Hand-over note after the customer visit.

The customer is a specialist maker of end-of-line packing equipment and sells through dealers. They want a floor-standing palletizing robot arm with a fork gripper for cartons. Their users stack heavy flat cartons by hand today. They expect to sell about 300 a year, as a middle-priced machine: sound, but not the dearest in the hall.

What it has to do:
- Carry 35 kg at the tool flange, gripper included, at a reach of 2 m from the slewing axis to the tool axis.
- Handle cartons of 400 x 300 mm, 90 to 150 mm high and up to 20 kg, and keep them level.
- Set them down anywhere from a pallet deck 150 mm above the floor to a layer 1.3 m up, at 1.5 m from the slewing axis.
- Slew over 280° and turn a carton half a turn either way.
- Reach 140°/s in slewing, 110°/s at the shoulder, 150°/s at the elbow and 250°/s at the tool.
- Return to a place within 1 mm.
- Hold arm and carton if power or air fails.

What it has to fit:
- A floor area of 1 m square, on ordinary concrete, and at most 600 kg complete, for the dealers' forklifts.
- A tool flange to ISO 9409-1-80-6-M8.
- The customer's control cabinet, which stands apart: 220 V three-phase, 5.5 kVA, and air at 6 bar.

The halls are dry but full of cardboard dust, and work two shifts. No grease may reach the cartons. Dealers' fitters must be able to change a motor and set the axes again with hand tools and a hoist.

The maker has a general shop for machining, sheet metal, welding, painting and assembly. Around it are the usual suppliers: foundries, forges, moulders, extruders, gear cutters, grinders, heat treaters, and makers of drives, pneumatics and cables.

The designer's answer:

## What a carton does to a 2 m arm

A 20 kg carton leaves 15 kg for the gripper. The arm is hardest to hold when stretched out level. The carton is hardest to hold when slewing at 163°/s (2.84 rad/s) and braking in 0.5 s. It then pulls outward with 20 x 2.84² x 2.0 = 320 N and sideways with 20 x 5.7 x 2.0 = 230 N, together 395 N.

## Decisions

**1. Pedestal and arm lengths.** The shoulder lies 200 mm out and 510 mm above the foot. The upper arm is 775 mm, the forearm 850 mm, and the tool axis 231 mm beyond the wrist. The elbow keeps at least 30° of bend, because a straight arm cannot control its reach. That puts the wrist 1,570 mm from the shoulder at most, and the tool axis at 200 + 1,570 + 231 = 2,001 mm. A wrist 16 mm shorter would miss the 2 m by 15 mm.

Without a pedestal, the 1.3 m layer puts the wrist 1,069 mm out and 1,333 mm above the shoulder. That is 1,709 mm away and out of reach. A 650 mm pedestal solves it:

| Layer | Upper arm | Forearm |
|---|---|---|
| 1.3 m | 73° above level | 4° below |
| 150 mm | 23° above level | 65° below |

**2. Keeping the carton level.** Two bowed links and a bell crank form two parallelograms from the turret to the wrist. A fifth servo at the wrist would load the shoulder about as much as the crank and links do. It would also need another drive and more cable, and only its brake would keep the carton level in a power cut. The linkage stays at least 20° from its dead centres.

**3. Elbow motor on the elbow.** A motor at the shoulder with a push rod would take 23.6 kg off the elbow, worth 23.6 x 0.75 x 9.81 = 174 N m. The shoulder drive can bear that, so the rod and its pivots go. The crank turns round the motor's seat on two 200 x 250 x 24 sealed bearings.

**4. Cables through the slewing axis.** A motor on the axis would block the way. It stands beside it and drives a hollow reducer through 31 and 89 teeth, 105.5:1 in all. Nine cables and an air tube pass through a 50 mm bore. They take the turn as twist over a free run of 780 mm: 160 / 0.78 = 205°/m, against a rating of 360°/m. The gear pair's 0.2 mm of backlash shrinks to 0.2 / 89 / 36.75 x 2,001 = 0.12 mm at the tool.

**5. Torque, axis by axis,** with estimated masses:

| Axis | Needed | Rated / peak | Speed |
|---|---|---|---|
| Slewing | 280 kg m² x 5.7 = 1,600 N m, braking | 897 / 2,450 | 163°/s |
| Shoulder | (50 x 1.57 + 37 x 0.75 + 30 x 0.37 + 16 x 1.16 + 10 x 0.8) x 9.81 = 1,410 N m, holding | 1,568 / 3,920 | 131°/s |
| Elbow | (50 x 0.85 + 16 x 0.4 + 5 x 0.43) x 9.81 = 500 N m, holding | 784 / 1,960 | 177°/s |
| Tool | 1.7 kg m² x 5.2 / 0.2 = 44 N m, starting | 110 / 330 | 296°/s |

The cycloidal reducers bring their own main bearings. The brakes hold 22 x 129 = 2,840 N m at the shoulder and 16 x 101 = 1,620 N m at the elbow.

**6. Hollow cast arms.** At 300 a year, sand castings give hubs, bosses and hollow beams in one piece without the cost of metal moulds. Arms, crank, links and wrist are A356; base, turret and slewing ring are ductile iron. The upper arm is 100 mm deep with 9 mm walls. At its waist, beside a 64 mm cable hole, the elbow's peak torque gives 1,960,000 x 66 / 8,650,000 = 15 MPa. Side bending from slewing, the hole's notch and fatigue have yet to be added before the wall is settled.

**7. Pivots and end stops.** Links and wrist turn on paired taper rollers, clamped on ground spacers that set the preload. Slewing, elbow and linkage end on 30 mm steel posts in polyurethane sleeves. The shoulder ends on two polyurethane pads.

**8. A fork that leaves the carton behind.** Four tines reach 243 mm past a fixed back plate. A 250 mm cylinder draws them behind it, and the carton stays on the stack. It drops by the tines' 10 mm.

A pair of levers presses on the lid with 1,178 x 80.7 / 165 = 576 N, and with no less at either end of its stroke. An outward pull on the rubber lifts the levers, as their pin lies 62 mm below the hinge, and leaves 1,178 x 80.7 / (165 + 0.6 x 62) = 470 N. With friction of 0.6 on the rubber and 0.3 on the tines, it holds 0.6 x 470 + 0.3 x 666 = 482 N against the 395 N. That is 1.2 times the pull, and a friction grip should hold twice. With a carton aboard, the controller therefore keeps slewing to the 140°/s asked for and takes at least 0.7 s to start or brake: 239 N outward and 140 N sideways make 277 N, and 482 / 277 = 1.7, or 1.6 on a 90 mm carton, where the pin lies lower. That still misses, so the presser needs a stronger cylinder or a lower hinge, within what the lids bear. The frictions of 0.6 and 0.3 are guesses, still to be measured on the customer's dusty cartons. The pad opens from 74 to 176 mm above the tines.

**9. Lines to the gripper.** Cable and air run along the forearm and stand in a free loop behind the wrist. The valves close in their middle position behind a non-return valve, so both cylinders stay put without current.

## Making

- **Iron and aluminium castings:** 1.5° draft and 3 mm of stock on machined faces. The seats that centre motor and reducer on shoulder, elbow and tool are jig-ground in line.
- **Pedestal:** laser-cut S235 plates welded to a 350 mm square column. The robot's seat is faced after welding.
- **Gears, link pins, shafts and spacers:** turned from heat-treated 42CrMo4. The gears are hobbed afterwards, so no quench distorts the teeth.
- **Covers, post and harness bracket:** laser-cut S235.
- **Gripper:** mostly 6061-T6, laser-cut or sawn. Side bars, uprights and heel are milled hollow to save mass.
- **Bought:** reducers, servos, bearings, seals, rails, cylinders, valves, connectors and fasteners.

## Assembly and service

1. Anchor the pedestal with eight M16 studs.
2. Build turret and base on an open stand, because the harness bracket reaches 485 mm below the foot. Pin the slewing axis at mid-range and close the harness clips.
3. Lower the base onto the pedestal, bolt it down and fit the slewing motor.
4. Fit the shoulder reducer and motor, then the upper arm.
5. Fit the forearm, complete with elbow drive and crank.
6. Fit links and post, then the wrist.
7. Fit the connector plate, fill the grease rooms and bolt on the bench-built gripper.

An 8 mm gauge pin through reamed holes sets each axis again. Back-up cells come out on a hatch. Each reducer has a nipple and a drain.

## Check against the brief

- **35 kg:** met by the drives. The slewing bearing is to be tested: slewing and lifting together at full reach, at 4 rad/s² of lifting, would tilt it with an estimated 3,920 N m, which is all of the 3,920 N m allowed. The controller therefore limits lifting and lowering to 2 rad/s² there, as braking a descent tilts the bearing just as much. That takes off 2 x 50 x 1.57 x 1.9 = 300 N m, leaves 3,620 N m, on estimated masses, and costs about half a second each way. The moment must be worked out again with weighed masses before release.
- **2 m reach:** met, 2,001 mm with the elbow still bent by 30°.
- **Cartons:** height met, 74 to 176 mm; footprint met, as the tines reach past its middle either way round; grip missed, see decision 8; the linkage keeps them level. The 20 kg rests on a 15 kg gripper, to be weighed.
- **Stacking heights:** met at both ends.
- **Turning:** met by the axes, 320° and a full turn either way. Beyond +135°, so within the half turn asked for, the gripper's lines bend tightly and become wearing parts; their life is to be tested, and the loop lengthened or rerouted.
- **Speeds:** motors and gearing give 163, 131, 177 and 296°/s. Lifting a full load at full reach at 110°/s takes 1,410 x 1.92 = 2.7 kW before losses from a 3 kW motor, so that is to be tested.
- **1 mm:** to be tested.
- **Power or air failure:** brakes met; how long the presser holds is to be tested. A cut while slewing stops the arm in 280 x 2.44 / (16 x 105.5) = 0.4 s and pulls the carton with 340 N, which the changed presser must hold too.
- **Floor area:** met, 820 mm square. The anchors' hold in the customer's concrete is to be tested.
- **Mass:** met on a budget of 480 kg.
- **Tool flange:** met, with six M8 on an 80 mm circle and a 50 mm pilot.
- **Supply:** 6 bar met, as the cylinders' forces are worked out for it; 5.5 kVA to be tested. The motors' ratings add up to 7.75 kW, so the cycle must not load them all at once.
- **Dust, grease and two shifts:** reducers and pivots are sealed, but the fork's rails run above the carton; to be tested, with drip trays that aren't in the model yet. Life over two shifts isn't worked out.
- **Motor change and setting:** to be tried by a dealer's fitter. The brake comes off with the motor, so the arm must hang from the hoist first.
- **Price:** not costed.

A runaway bends the stop posts or crushes the shoulder pads. They are then renewed, and after a shoulder runaway the upper arm is checked for cracks. Its dog would see about 100,000 x 30 / 16,700 = 180 MPa, and A356-T6 yields at some 165 MPa, so the dog must be thickened. Reducer sizes and bolt circles must be checked against the supplier's drawings before ordering.

design.py (build123d, millimetres) builds the pieces and their assembly, and ends with product, the parts list, where each made piece names the folder of its shop programs. Its other words: bodies: what moves as one, the first standing still; joins: how the copies of a body hold; joints: a tree, each at 0 in the pose drawn; stops: copies that meet at the end of a range; loops: pins that close a linkage; couples: gears, screws, belts and cables; cables: drawn only; order: each copy with the way it comes from, and how far; show: about six seconds of the product at work; stands: false if it is held, hung or bolted down; mounted: what a wall, door or bench holds; yearly: how many are made in a year; spec: the ratings, loads, sizes and flows of such a product; drives: what moves each axis; tools: tool points with their payload; unit: two parts of one bought reducer or screw; tolerances: datums, sizes and fits that matter, by piece. Part 1 of 6:

FILE: design.py
"""Four-axis palletizing robot of the class 35 kg at 2 m, on its pedestal and with a fork gripper for cartons.

Pieces of the arm lie flat: x along the link, z across the arm's middle plane, toward the motors.
"""

from functools import cache
from math import acos, atan2, copysign, cos, degrees, dist, hypot, pi, radians, sin, tan
from types import SimpleNamespace as Sizes

from build123d import *


def polar(r, angle, about=(0, 0)):
    return about[0] + r * cos(radians(angle)), about[1] + r * sin(radians(angle))


def circle_of(count, d, first=0, about=(0, 0)):
    return [polar(d / 2, first + 360 * k / count, about) for k in range(count)]


def grid(xs, ys):
    return [(x, y) for x in xs for y in ys]


# ---- Axes
PEDESTAL_H = 650
J2_AT = (200, 510)  # out from J1, up from the foot
UPPER_L, FOREARM_L = 775, 850
J4_OUT, FLANGE_DROP = 231, 163  # from the wrist pivot
REAR_ARM, FRONT_ARM = polar(405, 150), polar(300, 46)  # the short sides of the two parallelograms
BASE_TURN, UPPER_ANGLE, FOREARM_ANGLE = 9, 34.5, -34
UPPER_RANGE, ELBOW_RANGE, FOREARM_RANGE = (-10, 110), (-147, -30), (-112.5, 14)  # upper arm to level, forearm to upper arm, forearm to level
J1_MIDDLE = BASE_TURN - 90
OVERRUN = 1  # degrees from the end of a range to its buffer
J3_AT = polar(UPPER_L, UPPER_ANGLE, J2_AT)
WRIST_AT = polar(FOREARM_L, FOREARM_ANGLE, J3_AT)
POST_PIN = (J2_AT[0] + REAR_ARM[0], J2_AT[1] + REAR_ARM[1])

# ---- Shop standards
DRAFT, STOCK, CORE_R = 1.5, 3, 9  # sand castings: draft, stock on machined faces, corners of cores
LEAD, REAM_ROOM = 0.5, 1.5  # lead-in chamfer; how much further than a reamer its drill runs
PITCH = {3: 0.5, 4: 0.7, 5: 0.8, 6: 1, 8: 1.25, 10: 1.5, 12: 1.75, 16: 2}
CORE = {m: round(m - pitch, 1) for m, pitch in PITCH.items()}  # tap drills
CLEAR = {3: 3.4, 4: 4.5, 5: 5.5, 6: 6.6, 8: 9, 10: 11, 12: 13.5, 16: 17.5}
HEAD = {3: 5.5, 4: 7, 5: 8.5, 6: 10, 8: 13, 10: 16, 12: 18, 16: 24}  # ISO 4762
SUNK = 2.24  # ISO 10642: head over thread diameter
KEY = {3: 2.5, 4: 3, 5: 4, 6: 5, 8: 6, 10: 8, 12: 10, 16: 14}
NIPPLE_M, FINE, GLAND_PITCH = 8, 1, 1.5  # grease nipples; their pitch and that of the M10 drain plugs; that of the cable glands
CORD, GROOVE_DEEP, GROOVE_W = 3, 2.5, 3.8  # O-rings

# ---- Reducers, with heights from the output face, after the RV catalogue sizes
RV1 = Sizes(out=186, body=214, flange=250, low=38, high=68, top=68, long=73, hollow=73, top_ring=210, face_ring=97, ball=13,
            case_m=10, case_holes=circle_of(14, 233, 90), out_m=12, out_holes=circle_of(12, 150, 15), ratio=36.75,
            case_dowel=polar(233 / 2, 90 + 180 / 14), out_dowel=(0, -75))
RV2 = Sizes(out=204, body=240, flange=280, low=42, high=67, top=97, long=104, hollow=47, ring_at=77, face_ring=97, ball=15,
            case_m=12, case_holes=circle_of(12, 260, 15), out_m=12, out_holes=circle_of(12, 160, 15), ratio=129, tip=13, stem=30, screw=80,
            case_dowel=(130, 0), out_dowel=(80, 0), washer=(13, 30, 6))
RV3 = Sizes(out=160, body=190, flange=222, low=34, high=54, top=80, long=84, hollow=47, ring_at=64, face_ring=97, ball=12,
            case_m=8, case_holes=circle_of(16, 206, 11.25), out_m=10, out_holes=circle_of(12, 126, 15), ratio=101, tip=55, stem=30, screw=80,
            case_dowel=(103, 0), out_dowel=(63, 0), washer=(10.5, 25, 4))
RV4 = Sizes(out=105, body=124, flange=145, low=39, high=55, top=63, long=65, hollow=32, ring_at=59, face_ring=55, ball=8,
            case_m=6, case_holes=circle_of(12, 135, 15), out_m=8, out_holes=circle_of(6, 80)[1:], ratio=57, tip=20, stem=20, screw=55,
            case_dowel=None, out_dowel=(40, 0))
PILOT_DEEP = 5  # an output's recess in the piece that it is bolted to
FIT, G6, K6, P7 = 0.03, 0.015, 0.01, 0.03  # a pilot's clearance, off the shaft; a shaft's play in a cone; its grip in a ball bearing; a ring's grip on aluminium
# The seats of J2 to J4 that centre a motor on its reducer are close ones: JS6, jig-ground in line, and true to each other within 0.03 at most
BORED_TO, G8 = 100, 0.05  # larger seats are circle-milled, not bored, and all but the close ones have so much more room
DOWEL_GRIP = 0.015  # a hardened dowel's oversize, m6
DOWEL_D, DOWEL_DEEP, DOWEL_PLAY = 8, 10, 0.3  # a pilot centres each reducer, its dowels only clock it
ZERO_D = 8  # each axis is mastered with a gauge pin through two reamed holes

# ---- Servos, with heights from the mounting face
LARGE = dict(frame=150, corner=200, flange=16, pilot=130, pilot_h=6, m=10, holes=circle_of(4, 165, 45), shaft=28, shaft_l=58, key=8,
             end_m=8, bearing=(35, 72, 17), rotor=80, barrel=148, brake=70, cap=76, encoder=48)
SERVO_2KW, SERVO_3KW = Sizes(stator=96, plug=23, **LARGE), Sizes(stator=152, plug=40, **LARGE)
SERVO_750W = Sizes(frame=80, corner=104, flange=10, pilot=70, pilot_h=5, m=6, holes=circle_of(4, 90, 45), shaft=19, shaft_l=35, key=6,
                   end_m=6, bearing=(25, 47, 12), rotor=42, barrel=76, brake=40, cap=60, encoder=30, plug=17, stator=95)
SHAFT_SHOULDER, KEY_HIGH = 8, 3  # the shaft's shoulder stands so far out of the mounting face
SOCKET_EDGE, SOCKET_BASE, SOCKET_L, SIGNAL_PLUG = 9, 6, 12, 17  # round connectors, by their threads; the cable leaves an angled plug so far out and so high
PLUGS = {12: Sizes(out=30, high=22, pitch=1), 17: Sizes(out=32, high=46, pitch=1, amps=14), 23: Sizes(out=44, high=62, pitch=1, amps=30), 40: Sizes(out=56, high=76, pitch=1.5, amps=70)}

# ---- Passive pivots: taper roller pairs back to back on circlips. The cones slide on their shafts and are clamped hard on a spacer, which is ground to set the preload
LINK_BRG = Sizes(bore=25, od=47, seat=47 - P7, wide=15, cup=11.5, rollers=19, slope=16, apex=65, seal=30, seal_w=7, clip=1.75, groove=49.5, slot=1.85,
                 spacer=(25.2, 30, 8))  # 32005; the spacer keeps to its abutment diameter, and leaves each cage 4 of room
WRIST_BRG = Sizes(bore=40, od=68, seat=68 - P7, wide=19, cup=14.5, rollers=22, slope=14, apex=114, seal=50, seal_w=8, clip=2.5, groove=71, slot=2.65,
                  spacer=(40.2, 45, 38))  # 32008
EYE_D, EYE_L, EYE_GAP = 68, 56, 3
CONE_OUT, LINK_CLIP = LINK_BRG.spacer[2] / 2 + LINK_BRG.wide, (LINK_BRG.spacer[2] - LINK_BRG.clip) / 2  # from an eye's middle to a cone's back, and to a circlip
PIN_SEAT, PIN_TAIL, PIN_NOSE, PIN_M, PIN_RELIEF, PIN_KEY, PIN_KEY_DEEP = 22, 54, 75, 16, 13, 8, 8  # a key holds the pin from either end
PIN_WASHER, POST_WASHER = (17, 30, 3), (17, 40, 6)  # ISO 7089 and DIN 7349
CAP_D, CAP_DOME, CAP_H, CAP_FLANGE, CAP_SPIGOT, CAP_BORE, CAP_ROOM = 58, 42, 30, 4, 6, 34, 22
CAP_FIT, CAP_EDGE, CAP_TOP_R = LINK_BRG.seat + 0.08, 2, 6  # the spigot is pressed into the eye

# ---- Pedestal
FLOOR_W, FLOOR_T, TOP_T, VENT_D, ANCHOR_HOLE = 820, 15, 22, 120, 20
HARNESS_WAY = 280  # the harness's loop and its bracket pass through the top plate into the column
TOP_MIDDLE = 350  # outside this circle the top plate is faced after welding, flat within 0.2
ANCHORS = [p for p in grid((-360, 0, 360), (-360, 0, 360)) if p != (0, 0)]
COLUMN_W, COLUMN_WALL, COLUMN_R = 350, 8, 16
COLUMN_H = PEDESTAL_H - FLOOR_T - TOP_T
GUSSET_W, GUSSET_H, GUSSET_T = 140, 300, 10

# ---- Base, from the foot up
FOOT_W, FOOT_R, FOOT_T, SOLE_W, SOLE_T = 490, 45, 20, 456, 3
FOOT_M, FOOT_BOLTS = 12, grid((-215, 215), (-175, 175)) + grid((-175, 175), (-215, 215))
FOOT_DOWELS, FOOT_SLOT = [(-216, 0), (216, 0)], 12  # the second dowel stands in a slot, and only clocks the base
CONE_LOW, CONE_HIGH, CONE_H, BASE_WALL, CEILING = 394, 342, 143, 8, 127
NECK_D, J1_FACE, NECK_POCKET = 204, 167, 178
GALLERY_ANGLE, GALLERY_Z, GALLERY_R, GALLERY_D = 210, 158, 36, NIPPLE_M - FINE  # grease enters under the J1 reducer and leaves at the drum's top
BOX_W, BOX_Y, PORT_W, PORT_LOW, PORT_HIGH = 300, 235, 268, 34.5, 123.5  # connector box
BOX_RIB, RIB_TOP = ((4 - BOX_W / 2, BOX_W / 2 - 4), (BOX_Y - 15, BOX_Y - 1)), 158
PANEL_W, PANEL_H, PANEL_T, PANEL_Z = 296, 114, 6, 79
PANEL_SCREWS = grid((-142, 142), (-40, 40)) + grid((0,), (-50, 50))
SOCKETS, SOCKET_CUT, SOCKET_HOLES = [(-108, 0), (-38, 0)], (35, 86), grid((-16, 16), (-51.5, 51.5))  # heavy-duty connector, size 16B
AIR_INLET, AIR_INLET_D, EARTH_AT, BASE_EARTH, BASE_CLIPS = (7, 0), 16, (7, -28), (-55, 0), grid((20, 68), (-100,))
BOARD_AT, BOARD_W, BOARD_H, BOARD_T, BOARD_HOLES, BOARD_PLUG, STANDOFF_H = (78, 0), 92, 76, 1.6, grid((-41, 41), (-33, 33)), (-38, 0), 10
HATCH, HATCH_T, HATCH_CUT, HATCH_SCREWS = (110, 104), 3, (96, 80), grid((-30, 30), (-46, 46))  # the cells come out on a hatch
CELLS, HOLDER_PEGS = grid((-14,), (11, -11)), [(2.75, 6), (49.2, -6)]  # holders for size AA, from their plus pins
# The stops of J1, J3 and the levelling linkage are ductile steel posts in deep sockets, with polyurethane sleeves. A drive's peak torque bends a post with 250 MPa;
# a runaway of J1 (1,250 J) folds it by about 35 degrees with at most 80 kN, and it is then renewed
STOP_D, STOP_L, STOP_SPIGOT, STOP_DEEP, STOP_GRIP, STOP_BOSS, KNOCK_OUT, BUFFER_D, BUFFER_L = 30, 66, 35, 40, 0.05, 62, 12, 50, 34
J1_BUFFER, BUFFER_SEAT = (0, 186), CONE_H + 2
TUBE_D, TUBE_BORE, TUBE_MOUTH, TUBE_L, TUBE_FLANGE, TUBE_FLANGE_T, TUBE_SCREWS = 60, 50, 1.5, 175, 88, 5, circle_of(4, 75, 45)
TUBE_PILOT, TUBE_PILOT_L, TUBE_PILOT_PLAY = 57, 8, 0.4  # it centres the harness bracket, and keeps the cables off its cut edge
CLIP_LOOP, SMALL_LOOP, TOOL_LOOP, CLIP_BAND, CLIP_SCREW, CLIP_GRIP = 25, 20, 16, 2.3, 21, 1.6
# The harness takes J1's turn as twist, in a free straight run on the axis from the cable tube's top down to two clips on a bracket in the column
TWIST_L, DROP_R = 780, 55  # that run, and the radius of the still loop under it
STRAP_T, STRAP_W, STRAP_R, STRAP_CORNER, STRAP_OUT, STRAP_JOG = 6, 72, 8, 5, 54, 45  # the bracket: a bent strap whose leg stands clear of the cables and of a driver
STRAP_TOE_W, STRAP_TOE_L, STRAP_END, STRAP_PITCH, STRAP_SHIN = 90, 36, 12, 73, 35  # its toe is cranked in to the axis and carries the clips; it widens ahead of the crank

# ---- J1 ring, gears and turret, from the foot up
RING_D, RING_WALL, RING_LOW, RING_HIGH, RING_FLANGE, RING_BORE = 298, 8, 146, 222, 24, RV1.body + 0.2
RING_SEAT = J1_FACE + RV1.low
BLOCK_W, BLOCK_H, BLOCK_OUT, BLOCK_Z, BLOCK_M, BLOCK_SCREWS, BLOCK_HEADS = 64, 32, 216, RING_SEAT - RING_FLANGE / 2, 12, (-13, 13), 191
BLOCK_FLAT, TENON, TENON_DEEP, TENON_R, TENON_PLAY, BLOCK_THREAD = RING_D / 2 - 4, (56, 18), 8, 6, 0.05, 19  # the block's tenon takes the blow
LID_W, LID_Z, LID_OUT, LID_SCREWS, GUN_HOLE = 36, (RING_LOW + 1, RING_LOW + 55), RING_D / 2 + 8, grid((-10, 10), (BLOCK_Z,)), 18  # a lid over the way to the J1 nipple
MODULE, WHEEL_Z, PINION_Z, BACKLASH, GEAR_FILLET = 2, 89, 31, 0.1, 1  # hobbed from heat-treated bar, so that no quench distorts the flanks
WHEEL_LOW, WHEEL_T, WHEEL_BORE, WHEEL_SCREWS, WHEEL_WEB, WHEEL_RIM = 268, 20, 84, circle_of(6, 104), 12, 150
PINION_LOW, PINION_T, PINION_HUB, PINION_RELIEF = WHEEL_LOW - 1, WHEEL_T + 2, 46, 37
PINION_BRG, PINION_BRG_AT, PINION_SHOULDER = (50, 80, 16), PINION_T + 5, 55  # 6010, which takes the tooth load off the motor's shaft
PINION_WAY, PINION_FUNNEL = 84, (310, 320)  # the cored way narrows to the bearing's seat and leads the bearing in
MESH_ANGLE, J1_PAD = -120, 380
J1_MOTOR = polar(MODULE * (WHEEL_Z + PINION_Z) / 2, MESH_ANGLE)
PINION_L, PINION_STEP, WASHER_D, WASHER_T = J1_PAD - SHAFT_SHOULDER - PINION_LOW, J1_PAD - SERVO_2KW.shaft_l - 1 - PINION_LOW, 35, 5
LIP_D, LIP_LOW, LIP_HIGH, DRUM_D, DRUM_TOP, DRUM_WALL = 376, 218, 234, 350, 307, 8
J1_SEAT = J1_FACE + RV1.high
SEAT_D, SEAT_LOW, CHAMBER_D, CHAMBER_WIDE, CHAMBER_TOP, PINION_ROOM = 270, 223, 204, 220, 294, 74
CROWN_D, CROWN_TOP, HUB_BRG, HUB_BRG_Z, TUBE_SEAL = 124, 321, (80, 100, 10), CHAMBER_TOP + 1, (60, 80, 8)
J1_PLUG = polar(84, 55)
DRUM_CLIPS = [((52, 138), -12), (polar(151, 150), 150)]  # screw and turn of the clips for the arm's bundle and the J1 leads
PAD_CLIP_AT = (-95, 368)  # the J2 leads loop out from a clip on the side of the J1 motor's pad
STEM_D, STEM_POCKET, PAD_W, PAD_T, PAD_THREAD = 104, -100, 162, 24, 16.5
PAD_CORNER, FACE_R = (80, 82), 31.5  # a face mill clears the J1 motor's pad along web and cheek
CHEEK_D, CHEEK_NEAR, CHEEK_FAR, RIM, RECESS, CHEEK_END = 296, 85, -10, 15, 43, 22  # depths across the arm's plane
J2_PAD, J2_SEAT, J2_ROOM = 55, -13, 27
J2_PLUG = polar(102, 90, J2_AT)  # grease enters at the upper arm's hub and leaves here
LUG_R, LUG_HOLE, LUG_ANGLE, LUG_NEAR = 200, 185, 90, 18  # its hole masters J2 with the upper arm upright
TAB_TOP, TAB_END, TAB_TIP, TAB_NEAR, TAB_SLOPE = 142, -58, 6, 70, 22  # from J2
STOP_LUG_ANGLE, STOP_LUG_NEAR, STOP_LUG_W, J2_STOP_R, J2_STOP_L, J2_STOP_SLOPE = -66, 36, 48, (144, 214), 57, 13
J2_STOP_M, J2_STOP_SCREWS, J2_STOP_GRIP, J2_STOP_DOWEL, J2_STOP_DOWEL_D, J2_STOP_DOWEL_L = 12, grid((173, 200), (0,)), 44, (156, 6), 12, 40
# A dog on the upper arm runs round the J2 reducer's flange, between a pad on the stop and one on the tab, and meets both squarely on a lever of 163.
# Peak torque and the loaded arm's weight put 32 kN on a pad; a runaway (500 J) crushes it with about 100 kN, and it is then renewed
J2_DOG_R, J2_DOG_HALF, STOP_PAD = (144, 182), 8.5, (25, 38, 50)
REAR_FACE = STOP_LUG_ANGLE - J2_STOP_SLOPE  # the directions of the pads' faces
J2_DOG = REAR_FACE - OVERRUN - UPPER_RANGE[1] - J2_DOG_HALF
FRONT_FACE = J2_DOG - J2_DOG_HALF + UPPER_RANGE[0] - OVERRUN
WEB_X, WEB_TOP, WEB_NEAR = -142, 505, 20
WAY_X, WAY_Z = (-34, 88), (CROWN_TOP, 388)  # the cables' way out of the turret
POST_T, POST_R, POST_SIDES = 25, 35, [(-137, 572, 150), (-137, 398, 8), (-28, 398, 8), (-28, 470, 40), (-76, 572, 200)]
POST_SCREWS, POST_DOWELS, POST_DOWEL_D = grid((-114, -50), (420, 478)), grid((-82,), (420, 478)), 10

# ---- Upper arm
OUTPUT_FACE = J2_SEAT - RV2.high
UPPER_NEAR, UPPER_FAR, UPPER_WALL, UPPER_EDGE = OUTPUT_FACE + PILOT_DEEP, -175, 9, 12  # depth and wall
SHOULDER_D, ELBOW_D, HUB_WALL, HUB_FLOOR = 256, 224, 13, 17
UPPER_SIDE, FLANK_R = [(30, 120), (340, 79), (620, 66), (UPPER_L - 30, 100)], 320
UPPER_HOLES, UPPER_HOLE_D = [(318, 0), (575, 0)], 64
CLIP_HOLES, UPPER_PAD = [(195, 0), (650, -21)], ((211, 245), (-27, 23), 16)
UPPER_PAD_ROOM = [(low + UPPER_WALL, high - UPPER_WALL) for low, high in UPPER_PAD[:2]]  # the raised boss is cored out from inside
J2_DOG_ROOT, J2_DOG_TIP, J2_DOG_REACH, J2_DOG_WALL, J2_DOG_Z = 140, 74, 194, 16, (-160, J2_SEAT - J2_STOP_L + STOP_PAD[2])  # it stands on a hollow ear
J3_POST, DOG_W, DOG_REACH, DOG_Z, DOG_OFF = 15, 30, 170, (-147, -79), 16 + OVERRUN  # the direction of the forearm's post; an elbow dog for each end of its way
ELBOW_DOGS = J3_POST + ELBOW_RANGE[0] - DOG_OFF, J3_POST + ELBOW_RANGE[1] + DOG_OFF
COVER_T, COVER_SEAT = 2, UPPER_FAR + 8
J3_ZERO_R, FOREARM_ZERO, ZERO_GUIDE = 158, -35, DOG_Z[1] - 35  # J3 is mastered through the first dog, in the same pose as J2, with the forearm so far from level
DOG_ZERO, FOREARM_ZERO_AT = polar(J3_ZERO_R, ELBOW_DOGS[0], (UPPER_L, 0)), polar(J3_ZERO_R, ELBOW_DOGS[0] + LUG_ANGLE - FOREARM_ZERO)

# ---- Forearm and bell crank
FOREARM_HALF, FOREARM_WALL, FOREARM_EDGE, FOREARM_HUB, FOREARM_END = 50, 8, 14, 246, 90  # depth and wall
FOREARM_SIDE = [(30, 112), (300, 70), (FOREARM_L - 10, 41)]
PRINT_AT, PRINT_D, CORE_PLUG_AT, CORE_PLUG_D = (280, 0), 44, (694, 0), 25  # the core's prints; the first, in the far side
J3_SEAT, J3_ROOM, J3_BUFFER = OUTPUT_FACE + RV3.high, 38, polar(154, J3_POST)
LINK_POST = -7  # this post meets the crank's front edge, or its dog, before the forearm meets the gripper or the front link
LINK_BUFFER, CRANK_DOG = polar(190, LINK_POST), Sizes(angle=LINK_POST + FOREARM_RANGE[0] - OVERRUN - 14.5, reach=206, root=64, tip=34)  # the dog
J3_PLUG_ANGLE, J3_PLUG_Z, PLUG_THREAD = 135, 14, 12  # grease enters at the upper arm's hub and leaves behind the reducer
CLIPS_X, CLIP_Z = (185, 640), -7  # the bundle runs behind the front link's plane
CRANK_FAR, CRANK_NEAR, CRANK_D, CRANK_BORE, CRANK_RELIEF, CRANK_WEB = 60, 133, 288, 216, 238, (70, 104)
CRANK_BRG, CLAMP_GAP = (200, 250, 24), 0.8  # 61840-2RS; hub and retainer stop short by this gap, so that their screws clamp the rings
CRANK_TOP, CRANK_BAR, CRANK_EDGE, CRANK_BLEND = (-45, 281), 56, 7, 10
HUB_HEAD, HUB_HEAD_T, HUB_SCREWS, HUB_SINK = 212, 16, circle_of(8, 176, 22.5), 9
HUB_DOWEL = (88, 0)
J3_PAD = CRANK_FAR + 2 * CRANK_BRG[2] + HUB_HEAD_T
SPIGOT_D, SPIGOT_H, INPUT_SEAL = SERVO_2KW.pilot + 0.04, 10, (45, 62, 8)  # the input seal's carrier is tight in forearm and hub, and so centres the hub
CARRIER_D, CARRIER_DEEP, CARRIER_GRIP, CARRIER_BORE = 100, 14, 0.05, INPUT_SEAL[0] + 7
RETAINER_D, RETAINER_BORE, RETAINER_T, RETAINER_SCREWS = 284, 220, 6, circle_of(8, 268, 22.5)

# ---- Links: corners of the outer and the inner edge, each with its radius
LINK_FAR, LINK_NEAR, LINK_END, HORN_D = J2_SEAT + EYE_GAP, 18, 24, 54
HORN_TOP = CRANK_FAR - EYE_GAP
REAR_BOW = [((199, 257), 200), ((235, 164), 175)]
FRONT_BOW = [((250, 122), 90), ((238, 69), 60)]

# ---- Wrist, from its pivot
WRIST_HALF, WRIST_WALL, WRIST_INNER, WRIST_LOBE, WRIST_TOP = 82, 10, FOREARM_HALF + EYE_GAP, 51, 37  # depth and wall
WRIST_LOW, WRIST_FRONT, WRIST_BACK, J4_PAD, WALL_TOP = -100, J4_OUT + 80, J4_OUT - 83, -35, 140
WINDOW, WINDOW_R = [(76, -11), (J4_OUT - 7, -11), (J4_OUT - 7, 150)], 26
FLANGE_D, FLANGE_T, FLANGE_PILOT, FLANGE_PILOT_H, FLANGE_HOLES, FLANGE_DOWEL = 100, 30, 50, 6, circle_of(6, 80, 30), RV4.out_dowel  # ISO 9409-1-80-6-M8
J4_FACE, FLANGE_SPIGOT_H, FLANGE_SINK = FLANGE_T - FLANGE_DROP, 4, 9
J4_NIPPLE, J4_ZERO = (J4_OUT - 48, 0), (-62, -62)  # grease leaves by the flange's middle, where a key also reaches the input's screw; the mastering hole, from J4
LOOP_CLIP_AT, LOOP_CLIP_THREAD = (WRIST_BACK, WRIST_LOW + 12, 36), 10
SHAFT_HEAD_T, HEAD_THREAD, SHAFT_NOSE, SHAFT_SCREW_AT, BUSH_THREAD, BUSH_END, BUSH_GUIDE = 6, 16, 3, -10, 13, 22, 65
WRIST_SHAFT = Sizes(at=(0, 0), brg=WRIST_BRG, head=80, screws=circle_of(4, 63, 45), m=10, far=-38, near=38, face=WRIST_HALF, cap=None)
LINK_SHAFT = Sizes(at=FRONT_ARM, brg=LINK_BRG, head=58, screws=circle_of(4, 42, 45), m=8, face=WRIST_HALF + 8, cap=54,
                   far=LINK_FAR + EYE_L / 2 - CONE_OUT, near=LINK_FAR + EYE_L / 2 + CONE_OUT)

# ---- Gripper, from the middle of the flange face
MOUNT_X, MOUNT_T, MOUNT_EDGE, MOUNT_BORE, CENTRING_BORE, FRAME_W = (-190, 100), 6, 1.5, 40, 32, 380
BEAM_W, BEAM_T, BEAM_HUB, BEAM_END, MOUNT_SKIN = 80, 15, 106, 168, 2.5  # the plate is milled from below, and keeps a beam from bar to bar under the flange
FRAME_X, BAR_H, BAR_T, END_T, CYLINDER_BAR_T = (-520, 225), 50, 20, 5, 10
BAR_Y, BAR_Z = (FRAME_W - BAR_T) / 2, -MOUNT_T - BAR_H / 2
POCKET_WALL, POCKET_R, BAR_SOLE, BAR_CAP, BAR_END, BAR_POST = 3, 8, 7, 4, 20, 12  # bars, uprights and heel are milled hollow from their hidden sides
MOUNT_SCREWS, END_SCREWS = grid((-170, -45, 45), (-BAR_Y, BAR_Y)), grid((-BAR_Y, BAR_Y), (-13, 13))
MOUNT_POCKETS = [((-184, -112), (-94, 94)), ((-108, -56), (-164, 164))] + grid([(46, 94)], [(-164, -120), (42, 164)])  # between its lands; it stays solid from each hanger to its side bar
DECK_T, REAR_DECK, FRONT_DECK = 1, Sizes(xs=(FRAME_X[0] - END_T, MOUNT_X[0] - 1), screws=(-485, -345, -205)), Sizes(xs=(MOUNT_X[1] + 1, FRAME_X[1] + CYLINDER_BAR_T), screws=(115, 190))
RAIL_X, RAIL_L, RAIL_T, RAIL_H, RAIL_HOLES, RAIL_GRIP = -280, 430, 10, 16, list(range(-200, 201, 40)), 5.5  # miniature profile rail, size 15
BLOCKS, BLOCK_HOLES, RUNNER_L, RUNNER_W, RUNNER_CAP = grid((-202, -110), (-BAR_Y, BAR_Y)), grid((-12.5, 12.5), (-12.5, 12.5)), 43, 32, 8
CARRIAGE_X, CARRIAGE_W, CARRIAGE_T, CARRIAGE_TOP = (-236, -70), 396, 8, -MOUNT_T - BAR_H - RAIL_H
CARRIAGE_LOW, CARRIAGE_TONGUE, CARRIAGE_WING = CARRIAGE_TOP - CARRIAGE_T, -146, 38  # it is cut back between its two wings
CYLINDER = Sizes(wide=47, cap=28, dead=94, collar=30, nose=18, tail=4, bore=32, rod=12, out=26, m=10, pitch=1.25, thread=22, nut=5, across=16,
                 screw=6, holes=grid((-16.25, 16.25), (-16.25, 16.25)), stroke=250, push=483, pull=415)  # ISO 15552; it draws the tines right back behind the back plate
PRESS = Sizes(wide=65.5, cap=16, dead=45, collar=0, nose=0, bore=50, rod=16, out=8, m=12, pitch=1.25, thread=22, nut=6, across=18,
              screw=8, holes=grid((-23.25, 23.25), (-23.25, 23.25)), stroke=50, push=1178, pull=1057)  # ISO 21287
AIR_PORT, FORK_Y, COUPLER_D, COUPLER_L, COUPLER_STUD = 9.73, 73, 30, 46, 20  # G1/8; the fork's cylinder lies beside the flange's screws and drives through a floating coupler
FORK_Z = -BEAM_T - BAR_H / 2  # it passes under the beam
DRIVE_T, DRIVE_W, DRIVE_H = 15, 40, 44
DRIVE_X = FRAME_X[1] - CYLINDER.dead - CYLINDER.stroke - CYLINDER.out - 2 * CYLINDER.nut - COUPLER_L - DRIVE_T / 2
DRIVE_SCREWS = grid((DRIVE_X,), (FORK_Y - 13, FORK_Y + 13))
UPRIGHT_X, UPRIGHT_Y, UPRIGHT_W, UPRIGHT_T, UPRIGHT_L, UPRIGHT_END, UPRIGHT_HOLES = -208, 140, 50, 20, 260, 30, grid((-15, 15), (0,))
UPRIGHT_SCREWS = [(UPRIGHT_X + x, y) for x, _ in UPRIGHT_HOLES for y in (-UPRIGHT_Y, UPRIGHT_Y)]
HEEL_H, FORK_W, FORK_T, TINE_L, TINE_W, TINES, TINE_TAPER = 30, 2 * UPRIGHT_Y + UPRIGHT_T, 10, 250, 40, 4, 13
HEEL_X, HEEL_LOW, HEEL_POCKETS = (UPRIGHT_X - UPRIGHT_W / 2, UPRIGHT_X + UPRIGHT_W / 2), CARRIAGE_LOW - UPRIGHT_L - HEEL_H, [(-128, -47), (-31, 31), (47, 128)]
COMB_SCREWS, COMB_WINDOWS = grid((UPRIGHT_X + 15,), (-39, 39)), grid([(HEEL_X[0] + 8, HEEL_X[1] - 4)], [(-108, -65), (-21, 21), (65, 108)])
BACK_X, BACK_T, BACK_Z = HEEL_X[1] + 5, 2, (HEEL_LOW + 3, CARRIAGE_LOW - 6)  # the back plate hangs from the frame and strips the carton off the tines
BACK_WINDOW, BACK_SILL, BACK_ROWS = 172, -318, (-325, -250, -175)  # the presser's way through it, and its screws
HANGER_Y, HANGER_T, HANGER_X, HANGER_HOLES, HANGER_BACK, HANGER_TOE, HANGER_KNEE = 104, 8, (-182, -112), (-172, -122), -212, (-200, -335), -150
HANGER_WINDOW = [(-168, -28), (-126, -28), (-126, -80), (-168, -120)]
HANGER_SCREWS, BACK_SCREWS, SLOT_W = grid(HANGER_HOLES, (-HANGER_Y, HANGER_Y)), grid((-HANGER_Y, HANGER_Y), BACK_ROWS), HANGER_T + 6
BRACKET_T, BRACKET_GAP, BRACKET_R, BRACKET_X, BRACKET_KNEE = 8, 68, 14, (-216, -160), (-203, -200, 40)
BRACKET_Y = (BRACKET_GAP + BRACKET_T) / 2
BRACKET_SCREWS = grid(BRACKET_X, (-BRACKET_Y, BRACKET_Y))
TOE_W, TOE_H, TOE_M, TOE_RELIEF = 16, 20, 4, 2  # each cheek's toe bears on the back of the heel, so that the presser does not twist the carriage
TOE_Z, CARRIAGE_WINDOW, BRACKET_WINDOW = HEEL_LOW + HEEL_H - TOE_H / 2, ((-216, -160), (-27, 27)), [(-214, -104), (-172, -104), (-214, -190)]
PRESS_FOOT, PRESS_TAIL, PRESS_HINGE, PRESS_PIN = (-220, -318), (-256, -130), (-170, -150), (-5, -212)
PRESS_PIN_D, PIN_HEAD, PIN_GROOVE = 10, (15, 3), (8, 1.05)
LEVER_T, LEVER_R, LEVER_WAIST, SIDE_PLAY = 8, 13, 18, 0.5
BUSH_OD, BUSH_L = 12, 8  # dry bushes in the presser's four pivots
LEVER_Y = (BRACKET_GAP - LEVER_T) / 2 - SIDE_PLAY
PLATE_X, PLATE_W, PLATE_T, PLATE_TOP, RUBBER_T, PAD_HOLE = (PRESS_PIN[0] - 60, PRESS_PIN[0] + 60), 150, 4, -245, 5, 13  # the pad swivels, and lies flat on any carton
PAD_LUG_W, PAD_LUG_X = 70, (PRESS_PIN[0] - 20, PRESS_PIN[0] + 20)
PAD_SCREWS = grid(PAD_LUG_X, (-BRACKET_Y, BRACKET_Y))
EYE_BACK, EYE_BLOCK, EYE_FOOT, EYE_RIDGE = 20, (65, 32), 8, 24  # pin to seat; height and length
KNUCKLE_BACK, KNUCKLE_BLOCK, KNUCKLE_THREAD = 33, (20, 45), 18
VALVE_AT, VALVE_SCREWS = (-20, -115), grid((0,), (-30, 30))
TOOL_PLUG, TOOL_PORT_M, TOOL_SOCKET_T = 12, 16, 3  # cable and air end in low angled connectors
TOOL_SOCKET_AT, TOOL_PLUG_TURN, TOOL_AIR_AT, TOOL_AIR_TURN = (56, -100), 70, (82, -104), 90
TOOL_CLIP_AT, TOOL_CLIP_TURN = (70, 2), 165  # a clip takes the loop's pull off both
FORK_GLAND = Sizes(m=20, across=25, high=27, thread=8, bore=13, at=(-166, -68))  # for the presser's lines

UP = (Align.CENTER, Align.CENTER, Align.MIN)
SIDE, FLIP = Plane.XZ.location, Rot(180, 0, 0)  # a flat piece's frame as it stands in the robot; upside down
ORIGIN = [(0, 0)]


# ---- Features
def disc(d, z0, z1, at=ORIGIN, mode=Mode.ADD):
    with Locations(*[(x, y, min(z0, z1)) for x, y in at]):
        Cylinder(d / 2, abs(z1 - z0), align=UP, mode=mode)


def bore(d, z0, z1, at=ORIGIN):
    disc(d, z0, z1, at, Mode.SUBTRACT)


def block(xs, ys, zs, mode=Mode.ADD):
    with Locations((sum(xs) / 2, sum(ys) / 2, sum(zs) / 2)):
        Box(abs(xs[1] - xs[0]), abs(ys[1] - ys[0]), abs(zs[1] - zs[0]), mode=mode)


def funnel(d, mouth, way, size, at=ORIGIN):
    """A 45 degree cone at the mouth of a hole that runs in the direction way."""
    with Locations(*[Location((x, y, mouth), (0 if way > 0 else 180, 0, 0)) for x, y in at]):
        Cone(d / 2 + size, d / 2, size, align=UP, mode=Mode.SUBTRACT)


def fitted(d, close=False):
    return d if close or d <= BORED_TO else d + G8


def seat(d, mouth, end, at=ORIGIN, close=False):
    """A fitting bore with its lead-in."""
    bore(fitted(d, close), mouth, end, at)
    funnel(fitted(d, close), mouth, end - mouth, LEAD, at)


def tapped(m, mouth, end, at=ORIGIN):
    """A blind thread; the core hole runs three pitches further."""
    bore(m, mouth, end, at)
    bore(CORE[m], end, end + 3 * PITCH[m] * (1 if end > mouth else -1), at)


def reamed(d, mouth, end, at=ORIGIN):
    bore(d, mouth, end, at)
    bore(d - 0.2, end, end + copysign(REAM_ROOM, end - mouth), at)


def stop_socket(mouth, way, at):
    seat(STOP_SPIGOT, mouth, mouth + way * STOP_DEEP, [at])
    bore(KNOCK_OUT, mouth, mouth + way * (STOP_DEEP + 10), [at])


def countersunk(m, mouth, end, at=ORIGIN):
    bore(CLEAR[m], mouth, end, at)
    funnel(CLEAR[m], mouth, end - mouth, (SUNK * m - CLEAR[m]) / 2, at)


def hexagon(across, z0, z1, mode=Mode.ADD):
    with BuildSketch(Plane.XY.offset(z0)) as shape:
        RegularPolygon(across / 2, 6, major_radius=False)
    extrude(shape.sketch, z1 - z0, mode=mode)


def facing(origin, z_dir, x_dir):
    return Plane(origin, x_dir, z_dir).location


def radial(angle):
    """A frame that looks out from the z axis; its y is the height."""
    return Rot(0, 0, angle) * facing((0, 0, 0), (1, 0, 0), (0, 1, 0))


def spun(*corners, mode=Mode.ADD):
    """A body of revolution about z, through corners given as (diameter, z)."""
    with BuildSketch(Plane.XZ) as section:
        Polygon(*[(d / 2, z) for d, z in corners], align=None)
    revolve(section.sketch, axis=Axis.Z, mode=mode)


def outline(*corners):
    """A polygon; a corner (x, y, r) is rounded."""
    points = [c[:2] for c in corners]
    area = sum(a[0] * b[1] - a[1] * b[0] for a, b in zip(points, points[1:] + points[:1]))
    with BuildSketch() as shape:
        Polygon(*(points if area > 0 else points[::-1]), align=None)
        for x, y, r in (c for c in corners if len(c) > 2):
            fillet(shape.vertices().sort_by_distance((x, y, 0))[0], r)
    return shape.sketch


def round_at(d, at=(0, 0)):
    with BuildSketch() as shape:
        with Locations(at):
            Circle(d / 2)
    return shape.sketch


def rounded_box(xs, ys, r):
    return outline((xs[0], ys[0], r), (xs[1], ys[0], r), (xs[1], ys[1], r), (xs[0], ys[1], r))


def square(w, r):
    return rounded_box((-w / 2, w / 2), (-w / 2, w / 2), r)


def lug(about, angle, start, reach, root, tip, r):
    """A tapered ear that points away from a hub."""
    return Pos(*about) * Rot(0, 0, angle) * outline((start, -root / 2), (reach, -tip / 2, r), (reach, tip / 2, r), (start, root / 2))


def drafted(shape, z0, z1, edge=0, angle=DRAFT):
    """The outline at z0, drawn to z1 with draft; the far edge is rounded."""
    with BuildPart() as form:
        extrude(Pos(0, 0, z0) * shape, abs(z1 - z0), dir=(0, 0, 1 if z1 > z0 else -1))
        walls = [f for f in form.faces() if f.bounding_box().size.Z > 1]
        draft(walls, Plane((0, 0, z0), z_dir=(0, 0, z1 - z0)), angle)
        if edge:
            fillet(form.edges().group_by(Axis.Z)[-1 if z1 > z0 else 0], edge)
    return form.part


def cast(shape, z0, parting, z1, edge=0):
    """The outline at the parting, drafted toward both faces."""
    return drafted(shape, parting, z0, edge) + drafted(shape, parting, z1, edge)


def blend(builder, radius, near):
    """Rounds the sharp corners of a sketch that lie nearest to the given points."""
    for x, y in near:
        fillet(builder.vertices().sort_by_distance((x, y, 0))[0], radius)


# ---- Castings: each is a form less its cores, then machined
NECK_TOP, NECK_R = J1_FACE + PILOT_DEEP + STOCK, NECK_D / 2 + 0.6
DOWEL_SLOT = (FOOT_DOWELS[1][0] - FOOT_SLOT / 2, FOOT_DOWELS[1][0] + FOOT_SLOT / 2), (-DOWEL_D / 2, DOWEL_D / 2)
PANEL_SEAT = facing((0, BOX_Y, PANEL_Z), (0, 1, 0), (-1, 0, 0))


@cache
def base_form():
    with BuildPart() as form:
        add(drafted(square(FOOT_W, FOOT_R), SOLE_T, FOOT_T, 3))
        add(drafted(square(SOLE_W, FOOT_R - 15), SOLE_T, -STOCK, angle=10))
        with BuildSketch(Plane.XZ) as cone:
            add(outline((0, FOOT_T), (CONE_LOW / 2, FOOT_T), (CONE_HIGH / 2, CONE_H, 7), (NECK_D / 2 + 1, CONE_H, 5), (NECK_D / 2, NECK_TOP), (0, NECK_TOP)))
        revolve(axis=Axis.Z)
        fillet([e for e in form.edges().filter_by(GeomType.CIRCLE) if abs(2 * e.radius - CONE_LOW) < 0.1], 8)
        add(drafted(rounded_box((-BOX_W / 2 - 3, BOX_W / 2 + 3), (60, BOX_Y + 2 * STOCK), 6), FOOT_T - 1, CONE_H - 1, 3))  # connector box
        add(drafted(rounded_box(*BOX_RIB, 5), CONE_H - 2, RIB_TOP, 3))
        add(drafted(round_at(STOP_BOSS - 6, J1_BUFFER), CONE_H - 10, BUFFER_SEAT + STOCK, angle=5))
    return form.part


@cache
def base_core():
    inset = 2 * BASE_WALL
    with BuildPart() as core:
        with BuildSketch(Plane.XZ):
            add(outline((0, -STOCK), (CONE_LOW / 2 - BASE_WALL, -STOCK), ((CONE_LOW - inset) / 2, FOOT_T), ((CONE_HIGH - inset) / 2 + 3, CEILING, 10),
                        (NECK_POCKET / 2 - STOCK, CEILING, 4), (NECK_POCKET / 2 - STOCK, CONE_H - STOCK), (TUBE_D / 2 - STOCK, CONE_H - STOCK),
                        (TUBE_D / 2 - STOCK, NECK_TOP), (0, NECK_TOP)))
        revolve(axis=Axis.Z)
        with BuildSketch(Plane.XZ):
            add(rounded_box((-PORT_W / 2, PORT_W / 2), (PORT_LOW, PORT_HIGH), 8))
        extrude(amount=-BOX_Y - 40)
        add(drafted(round_at(STOP_BOSS + 2, J1_BUFFER), CONE_H, BUFFER_SEAT - STOP_DEEP - 8, 5), mode=Mode.SUBTRACT)  # the stop post's boss
    return core.part


def make_base():
    with BuildPart() as base:
        add(base_form())
        add(base_core(), mode=Mode.SUBTRACT)
        block((-FOOT_W, FOOT_W), (-FOOT_W, FOOT_W), (-10, 0), Mode.SUBTRACT)  # sole
        bore(NECK_POCKET, CEILING - 1, CONE_H)
        bore(NECK_D + 20, J1_FACE + PILOT_DEEP, J1_FACE + 20)
        seat(RV1.out, J1_FACE + PILOT_DEEP, J1_FACE)
        seat(TUBE_D, CONE_H, J1_FACE)
        bore(CLEAR[RV1.out_m], CONE_H, J1_FACE, RV1.out_holes)
        tapped(5, CONE_H, CONE_H + 12, [*TUBE_SCREWS, BASE_EARTH])
        tapped(5, CEILING, CEILING + 10, BASE_CLIPS)
        bore(CLEAR[FOOT_M], 0, FOOT_T, FOOT_BOLTS)
        bore(DOWEL_D, 0, FOOT_T, FOOT_DOWELS[:1])
        extrude(rounded_box(*DOWEL_SLOT, 3), FOOT_T, mode=Mode.SUBTRACT)
        bore(STOP_BOSS, BUFFER_SEAT, BUFFER_SEAT + 10, [J1_BUFFER])
        stop_socket(BUFFER_SEAT, -1, J1_BUFFER)
        reamed(DOWEL_D, J1_FACE, J1_FACE - DOWEL_DEEP, [RV1.out_dowel])
        bore(GALLERY_D, J1_FACE, GALLERY_Z - 4, [polar(GALLERY_R, GALLERY_ANGLE)])
        with Locations(radial(GALLERY_ANGLE) * Pos(0, GALLERY_Z)):
            bore(GALLERY_D, NECK_R + 1, GALLERY_R + 1)
            bore(NIPPLE_M, NECK_R + 1, NECK_R - 8)
        with Locations(radial(0) * Pos(0, GALLERY_Z)):  # J1 is mastered through the ring's skirt, with the arm over the base's front
            bore(ZERO_D, NECK_R + 1, NECK_R - DOWEL_DEEP)
        block((-BOX_W, BOX_W), (BOX_Y, BOX_Y + 20), (FOOT_T + 1, CONE_H), Mode.SUBTRACT)  # the connector plate's seat
        with Locations(PANEL_SEAT):
            tapped(5, 0, -12, PANEL_SCREWS)
    return base.part


TUBE_SEAL_Z = HUB_BRG_Z + HUB_BRG[2] + 1
PAD_CLIP = Pos(J1_MOTOR[0] + PAD_W / 2 - 1, 0) * Rot(0, 0, -DRAFT) * facing((0, *PAD_CLIP_AT), (1, 0, 0), (0, 0, -1))
STOP_LUG = Pos(*J2_AT, J2_SEAT) * Rot(0, 0, STOP_LUG_ANGLE)


def drum_top(at):
    return DRUM_TOP - abs(at[1]) * tan(radians(DRAFT))


def drum_seat(at, turn):
    """The place of a cable clip on the drum's drafted top."""
    return Pos(*at, drum_top(at)) * Rot(-copysign(DRAFT, at[1]), 0, 0) * Rot(0, 0, turn)


def cheek_outline(inset=0):
    """The turret's cheek: a ring round J2 that runs down into the drum."""
    r = CHEEK_D / 2 - inset
    with BuildSketch() as cheek:
        add(round_at(2 * r, J2_AT))
        x, y = polar(r - 1, -42, J2_AT)
        foot = polar(230, -133, (x, y))
        if inset:
            add(outline((x, y), foot, (CHEEK_END - 40, foot[1]), (CHEEK_END - 40, WEB_TOP - 46), polar(r - 2, 152, J2_AT), J2_AT))
        else:
            add(outline((x, y), foot, (CHEEK_END, foot[1]), (CHEEK_END, WEB_TOP + 12, 6), polar(r - 2, 152, J2_AT), J2_AT))
        blend(cheek, 40, [polar(r, 153, J2_AT)])
        blend(cheek, 60, [polar(r, -49, J2_AT)])
    return cheek.sketch

def stop_tab():
    """The tab on the cheek's rim, which runs on past the far face and carries J2's front pad there."""
    root, tip = (polar(STOP_PAD[0], FRONT_FACE - 90, polar(r, FRONT_FACE)) for r in (CHEEK_D / 2 - 11, J2_DOG_R[1] + 3))
    back = (*tip, 3), (tip[0] + TAB_TIP, TAB_TOP, 5), (TAB_END, TAB_TOP), (TAB_END, TAB_TOP - 16)
    foot = outline(root, polar(CHEEK_D / 2 - 4, FRONT_FACE + 12), *back)
    with BuildPart() as tab:
        add(drafted(foot, 0, TAB_NEAR))
        split(bisect_by=Plane((tip[0], 0, 0), z_dir=(1, 0, -tan(radians(TAB_SLOPE)))))
        add(drafted(foot, 0, J2_SEAT - STOCK))
        add(drafted(outline(root, *back) - round_at(2 * J2_DOG_R[0]), 0, J2_SEAT - J2_STOP_L))
    return Pos(*J2_AT) * tab.part


@cache
def turret_form():
    with BuildPart() as cheek:
        add(cast(cheek_outline(), CHEEK_FAR, 0, CHEEK_NEAR, 4))
        add(drafted(cheek_outline(RIM), CHEEK_NEAR, RECESS, 6), mode=Mode.SUBTRACT)
        add(drafted(Pos(*J2_AT) * square(PAD_W, 18), RECESS - 1, J2_PAD + STOCK, angle=5))
        add(drafted(round_at(CHEEK_D - 10, J2_AT), 0, J2_SEAT - STOCK))
        add(cast(lug(J2_AT, LUG_ANGLE, CHEEK_D / 2 - 9, LUG_R, 60, 34, 8), J2_SEAT - STOCK, 0, LUG_NEAR, 2))
        add(cast(lug(J2_AT, STOP_LUG_ANGLE, CHEEK_D / 2 - 9, J2_STOP_R[1] + 2, STOP_LUG_W, STOP_LUG_W, 5), J2_SEAT - STOCK, 0, STOP_LUG_NEAR, 2))
        add(stop_tab())
        add(cast(rounded_box((WEB_X, CHEEK_END + 20), (DRUM_TOP - 20, WEB_TOP), 12), CHEEK_FAR, 0, WEB_NEAR, 3))
        add(drafted(rounded_box((WEB_X + 5, -26), (WAY_Z[1] + 8, WEB_TOP - 5), 8), 0, J2_SEAT - STOCK))  # the post's seat
        x = J1_MOTOR[0]
        add(drafted(rounded_box((x - PAD_W / 2 - 4, x + PAD_W / 2 - 1), (J1_PAD - PAD_T - 3, J1_PAD + 7), 6), 0, PAD_W / 2 - J1_MOTOR[1], 1))
    with BuildPart() as form:
        with BuildSketch(Plane.XZ):
            add(outline((0, LIP_LOW), (LIP_D / 2, LIP_LOW), (LIP_D / 2, LIP_HIGH - 3, 6), (DRUM_D / 2, LIP_HIGH + 3, 6), (DRUM_D / 2, DRUM_TOP + 1, 12), (0, DRUM_TOP + 1)))
        revolve(axis=Axis.Z)
        with BuildSketch(Plane.YZ):  # draft on the drum's top
            add(outline((0, DRUM_TOP), (LIP_D, DRUM_TOP - LIP_D * tan(radians(DRAFT))), (0, 2 * DRUM_TOP), (-LIP_D, DRUM_TOP - LIP_D * tan(radians(DRAFT)))))
        extrude(amount=LIP_D, both=True, mode=Mode.SUBTRACT)
        spun((0, DRUM_TOP - 9), (CROWN_D + 20, DRUM_TOP - 9), (CROWN_D - 30, CROWN_TOP), (0, CROWN_TOP + 8))
        with BuildSketch(Plane.XY.offset(DRUM_TOP - 20)):  # the stem under the J1 motor
            add(round_at(STEM_D, J1_MOTOR))
            add(outline((x - STEM_D / 2 - 3, 0), (x + STEM_D / 2 + 3, 0), polar(STEM_D / 2 - 0.5, -2, J1_MOTOR), polar(STEM_D / 2 - 0.5, 182, J1_MOTOR)))
        extrude(amount=J1_PAD - DRUM_TOP + 10)
        add(SIDE * cheek.part)
    return form.part


@cache
def turret_cores():
    with BuildPart() as drum:
        with BuildSketch(Plane.XZ):  # the pocket round the reducer's seat; it widens under the lip, which keeps the drum's wall
            add(outline((SEAT_D / 2, LIP_LOW), (LIP_D / 2 - DRUM_WALL, LIP_LOW), (LIP_D / 2 - DRUM_WALL, LIP_HIGH - DRUM_WALL - 1, 3), (DRUM_D / 2 - DRUM_WALL, LIP_HIGH - 3, 12),
                        (DRUM_D / 2 - DRUM_WALL, CHAMBER_TOP, 8), (SEAT_D / 2, CHAMBER_TOP, 8)))
        revolve(axis=Axis.Z)
        extrude(Pos(0, 0, WHEEL_LOW - 16) * lug((0, 0), MESH_ANGLE, 100, DRUM_D / 2, PINION_ROOM + 24, PINION_ROOM + 24, 2), 60, mode=Mode.SUBTRACT)  # wall round the pinion
        with BuildSketch(Plane.XZ):  # gear chamber
            add(outline((0, LIP_LOW), (SEAT_D / 2 + 1, LIP_LOW), (SEAT_D / 2 + 1, SEAT_LOW - STOCK), (CHAMBER_D / 2, SEAT_LOW - STOCK), (CHAMBER_D / 2, PINION_LOW - 3),
                        (CHAMBER_WIDE / 2, PINION_LOW - 3, 6), (CHAMBER_WIDE / 2, CHAMBER_TOP, 8), (TUBE_D / 2 + 3, CHAMBER_TOP), (TUBE_D / 2 + 3, CROWN_TOP + 20), (0, CROWN_TOP + 20)))
        revolve(axis=Axis.Z)
        disc(PINION_ROOM, PINION_LOW - 4, PINION_FUNNEL[0], [J1_MOTOR])
        disc(PINION_WAY, PINION_FUNNEL[1], J1_PAD - 4, [J1_MOTOR])
        with Locations((*J1_MOTOR, PINION_FUNNEL[0])):
            Cone(PINION_ROOM / 2, PINION_WAY / 2, PINION_FUNNEL[1] - PINION_FUNNEL[0], align=UP)
        with BuildSketch(Plane.XZ.offset(-70)):  # cable way, open to both sides
            add(rounded_box(WAY_X, WAY_Z, 16))
        extrude(amount=70 + WEB_NEAR + 12)
        with BuildSketch(Plane.XZ):
            add(outline((CHEEK_END / 2, WAY_Z[0]), (WAY_X[1], WAY_Z[0], 16), (WAY_X[1], WAY_Z[1], 16), (CHEEK_END / 2, WAY_Z[1])))
        extrude(amount=CHEEK_NEAR)
        with BuildSketch(Plane.XZ.offset(-70)):  # pocket between the stem and the web
            add(rounded_box((STEM_POCKET, 0), (WAY_Z[0], J1_PAD - PAD_T), 10))
        extrude(amount=70 - J1_MOTOR[1] - STEM_D / 2 - 2)
    with BuildPart() as shoulder:
        with Locations(SIDE * Pos(*J2_AT)):
            disc(RV2.body - 2 * STOCK, J2_SEAT - STOCK, J2_ROOM)
            fillet(shoulder.edges().group_by(Axis.Y)[0], 4)
            disc(SERVO_3KW.pilot - 2 * STOCK, -60, CHEEK_NEAR + 10)
    return drum.part, shoulder.part


def make_turret():
    with BuildPart() as turret:
        add(turret_form())
        add(turret_cores(), mode=Mode.SUBTRACT)
        bore(SEAT_D + 10, LIP_LOW, SEAT_LOW)  # J1 reducer, centre gear's bearing, tube seal
        seat(RV1.flange, SEAT_LOW, J1_SEAT)
        tapped(RV1.case_m, J1_SEAT, J1_SEAT + 19, RV1.case_holes)
        reamed(DOWEL_D, J1_SEAT, J1_SEAT + DOWEL_DEEP, [RV1.case_dowel])
        seat(HUB_BRG[1], CHAMBER_TOP, HUB_BRG_Z + HUB_BRG[2])
        bore(HUB_BRG[1] - 6, CHAMBER_TOP, TUBE_SEAL_Z)
        bore(TUBE_SEAL[1], CHAMBER_TOP, TUBE_SEAL_Z + TUBE_SEAL[2])
        bore(10, CHAMBER_TOP - 5, DRUM_TOP + 5, [J1_PLUG])
        with Locations(*[drum_seat(*clip) for clip in DRUM_CLIPS]):  # these open into the dry pocket
            bore(5, 1, CHAMBER_TOP - DRUM_TOP - 2)
        with Locations(PAD_CLIP):
            tapped(5, 0, -10)
        with Locations(J1_MOTOR):  # J1 motor
            extrude(Pos(*J1_MOTOR, J1_PAD) * rounded_box((-PAD_W, PAD_CORNER[0]), (-PAD_W, PAD_CORNER[1]), FACE_R), 10, mode=Mode.SUBTRACT)
            seat(SERVO_2KW.pilot, J1_PAD, J1_PAD - SERVO_2KW.pilot_h - 1)
            bore(PINION_BRG[1], PINION_FUNNEL[1], PINION_LOW + PINION_BRG_AT - 1)
            tapped(SERVO_2KW.m, J1_PAD, J1_PAD - PAD_THREAD, SERVO_2KW.holes)
        with Locations(SIDE):
            bore(CHEEK_D - 10, J2_SEAT - 10, J2_SEAT, [J2_AT])  # far face: the reducer's seat, the post's, and the lugs
            block((WEB_X - 20, 0), (WAY_Z[1], WEB_TOP), (J2_SEAT - 10, J2_SEAT), Mode.SUBTRACT)
            block((J2_AT[0] + TAB_END + 10, 2 * J2_AT[0]), (DRUM_TOP + 4, 2 * J2_AT[1]), (J2_SEAT - 10, J2_SEAT), Mode.SUBTRACT)
            bore(12, J2_SEAT, WEB_NEAR, POST_SCREWS)
            bore(POST_DOWEL_D, J2_SEAT, WEB_NEAR, POST_DOWELS)
            bore(ZERO_D, J2_SEAT, LUG_NEAR, [polar(LUG_HOLE, LUG_ANGLE, J2_AT)])
            with Locations(STOP_LUG):
                block((CHEEK_D / 2, J2_STOP_R[1] + 10), (-STOP_LUG_W, STOP_LUG_W), (-10, 0), Mode.SUBTRACT)
                bore(J2_STOP_M, 0, STOP_LUG_NEAR - J2_SEAT, J2_STOP_SCREWS)
                reamed(J2_STOP_DOWEL_D, 0, J2_STOP_DOWEL_L / 2, [J2_STOP_DOWEL])
            bore(10, J2_ROOM, RECESS, [J2_PLUG])
            with Locations(J2_AT):  # J2 reducer and motor
                seat(RV2.body, J2_SEAT, J2_SEAT + RV2.top - RV2.high + 2, close=True)
                tapped(RV2.case_m, J2_SEAT, J2_SEAT + 23, RV2.case_holes)
                reamed(DOWEL_D, J2_SEAT, J2_SEAT + DOWEL_DEEP, [RV2.case_dowel])
                bore(RV2.body, J2_PAD, J2_PAD + 10)
                seat(SERVO_3KW.pilot, J2_PAD, J2_ROOM, close=True)
                tapped(SERVO_3KW.m, J2_PAD, J2_PAD - PAD_THREAD, SERVO_3KW.holes)
    return turret.part


def beam_outline(side, r=FLANK_R):
    """Both flanks of an arm, from the corners of one."""
    flank = [side[0], *[(x, y, r) for x, y in side[1:-1]], side[-1]]
    return outline(*flank, *[(c[0], -c[1], *c[2:]) for c in reversed(flank)])


def flank_crossing(side, hub, d):
    """Where the two flanks of an arm meet a hub."""
    (x0, y0), (x1, y1) = side[:2] if hub == 0 else side[:-3:-1]
    slope, offset = (y1 - y0) / (x1 - x0), y0 - (x0 - hub) * (y1 - y0) / (x1 - x0)
    root = (slope ** 2 * offset ** 2 - (1 + slope ** 2) * (offset ** 2 - d ** 2 / 4)) ** 0.5
    x = (-slope * offset + (root if hub == 0 else -root)) / (1 + slope ** 2)
    return [(hub + x, way * (offset + slope * x)) for way in (1, -1)]


def beam_room(side, wall, length, first_d, last_d):
    """The hollow of an arm between its two hubs."""
    inner = [(x, y - wall) for x, y in side]
    ends = [flank_crossing(inner, hub, d + 4 * CORE_R)[0] for hub, d in ((0, first_d), (length, last_d))]
    with BuildSketch() as room:
        add(beam_outline([ends[0], *inner[1:-1], ends[1]], FLANK_R / 2))
        add([round_at(first_d), round_at(last_d, (length, 0))], mode=Mode.SUBTRACT)
        blend(room, CORE_R, [(v.X, v.Y) for v in room.vertices() if min(abs(v.X - x) for x, y in ends) < 0.1])
    return room.sketch


POCKET_FLOOR = OUTPUT_FACE - HUB_FLOOR - STOCK
UPPER_PART = POCKET_FLOOR + 2
UPPER_HUBS = [((0, 0), SHOULDER_D, RV2), ((UPPER_L, 0), ELBOW_D, RV3)]


def cover_screws(d):
    return circle_of(4, d - 2 * HUB_WALL - 20)


@cache
def upper_arm_form():
    with BuildSketch() as side:
        add([beam_outline(UPPER_SIDE), round_at(SHOULDER_D), round_at(ELBOW_D, (UPPER_L, 0))])
        blend(side, 150, flank_crossing(UPPER_SIDE, 0, SHOULDER_D))
        blend(side, 60, flank_crossing(UPPER_SIDE, UPPER_L, ELBOW_D))
    with BuildPart() as form:
        add(cast(side.sketch, UPPER_FAR, UPPER_PART, UPPER_NEAR, UPPER_EDGE))
        for angle in ELBOW_DOGS:
            add(cast(lug((UPPER_L, 0), angle, ELBOW_D / 2 - 8, DOG_REACH, DOG_W + 16, DOG_W, 6), DOG_Z[0], UPPER_PART, DOG_Z[1], 4))
        add(cast(lug((0, 0), J2_DOG, SHOULDER_D / 2 - 26, J2_DOG_REACH, J2_DOG_ROOT, J2_DOG_TIP, 6), J2_DOG_Z[0], UPPER_PART, UPPER_NEAR))
        add(drafted(lug((0, 0), J2_DOG, SHOULDER_D / 2, J2_DOG_REACH - J2_DOG_WALL, J2_DOG_ROOT - 4 * J2_DOG_WALL, J2_DOG_TIP - 2 * J2_DOG_WALL, 8), J2_DOG_Z[0], POCKET_FLOOR), mode=Mode.SUBTRACT)
        flank = [polar(r, J2_DOG_HALF) for r in (J2_DOG_R[0], J2_DOG_R[1] + 4)]
        add(drafted(Rot(0, 0, J2_DOG) * outline(*[(x, y, 4) for x, y in flank], *[(x, -y, 4) for x, y in flank[::-1]]), UPPER_NEAR, J2_DOG_Z[1], 2))
        fillet(form.edges(Select.LAST).group_by(Axis.Z)[0], 5)
        add(drafted(rounded_box(*UPPER_PAD[:2], 12), UPPER_NEAR - 1, UPPER_NEAR + UPPER_PAD[2], 7, 12))
        for hub, d, rv in UPPER_HUBS:  # bolt pockets, with bosses for the covers
            add(drafted(round_at(d - 2 * HUB_WALL - 2 * STOCK, hub), UPPER_FAR, POCKET_FLOOR, 4), mode=Mode.SUBTRACT)
            for k in range(4):
                add(drafted(lug(hub, 90 * k + 180, HUB_WALL / 2 - d / 2, HUB_WALL + 17 - d / 2, 18, 14, 5), OUTPUT_FACE - HUB_FLOOR, COVER_SEAT - STOCK, angle=1))
    return form.part
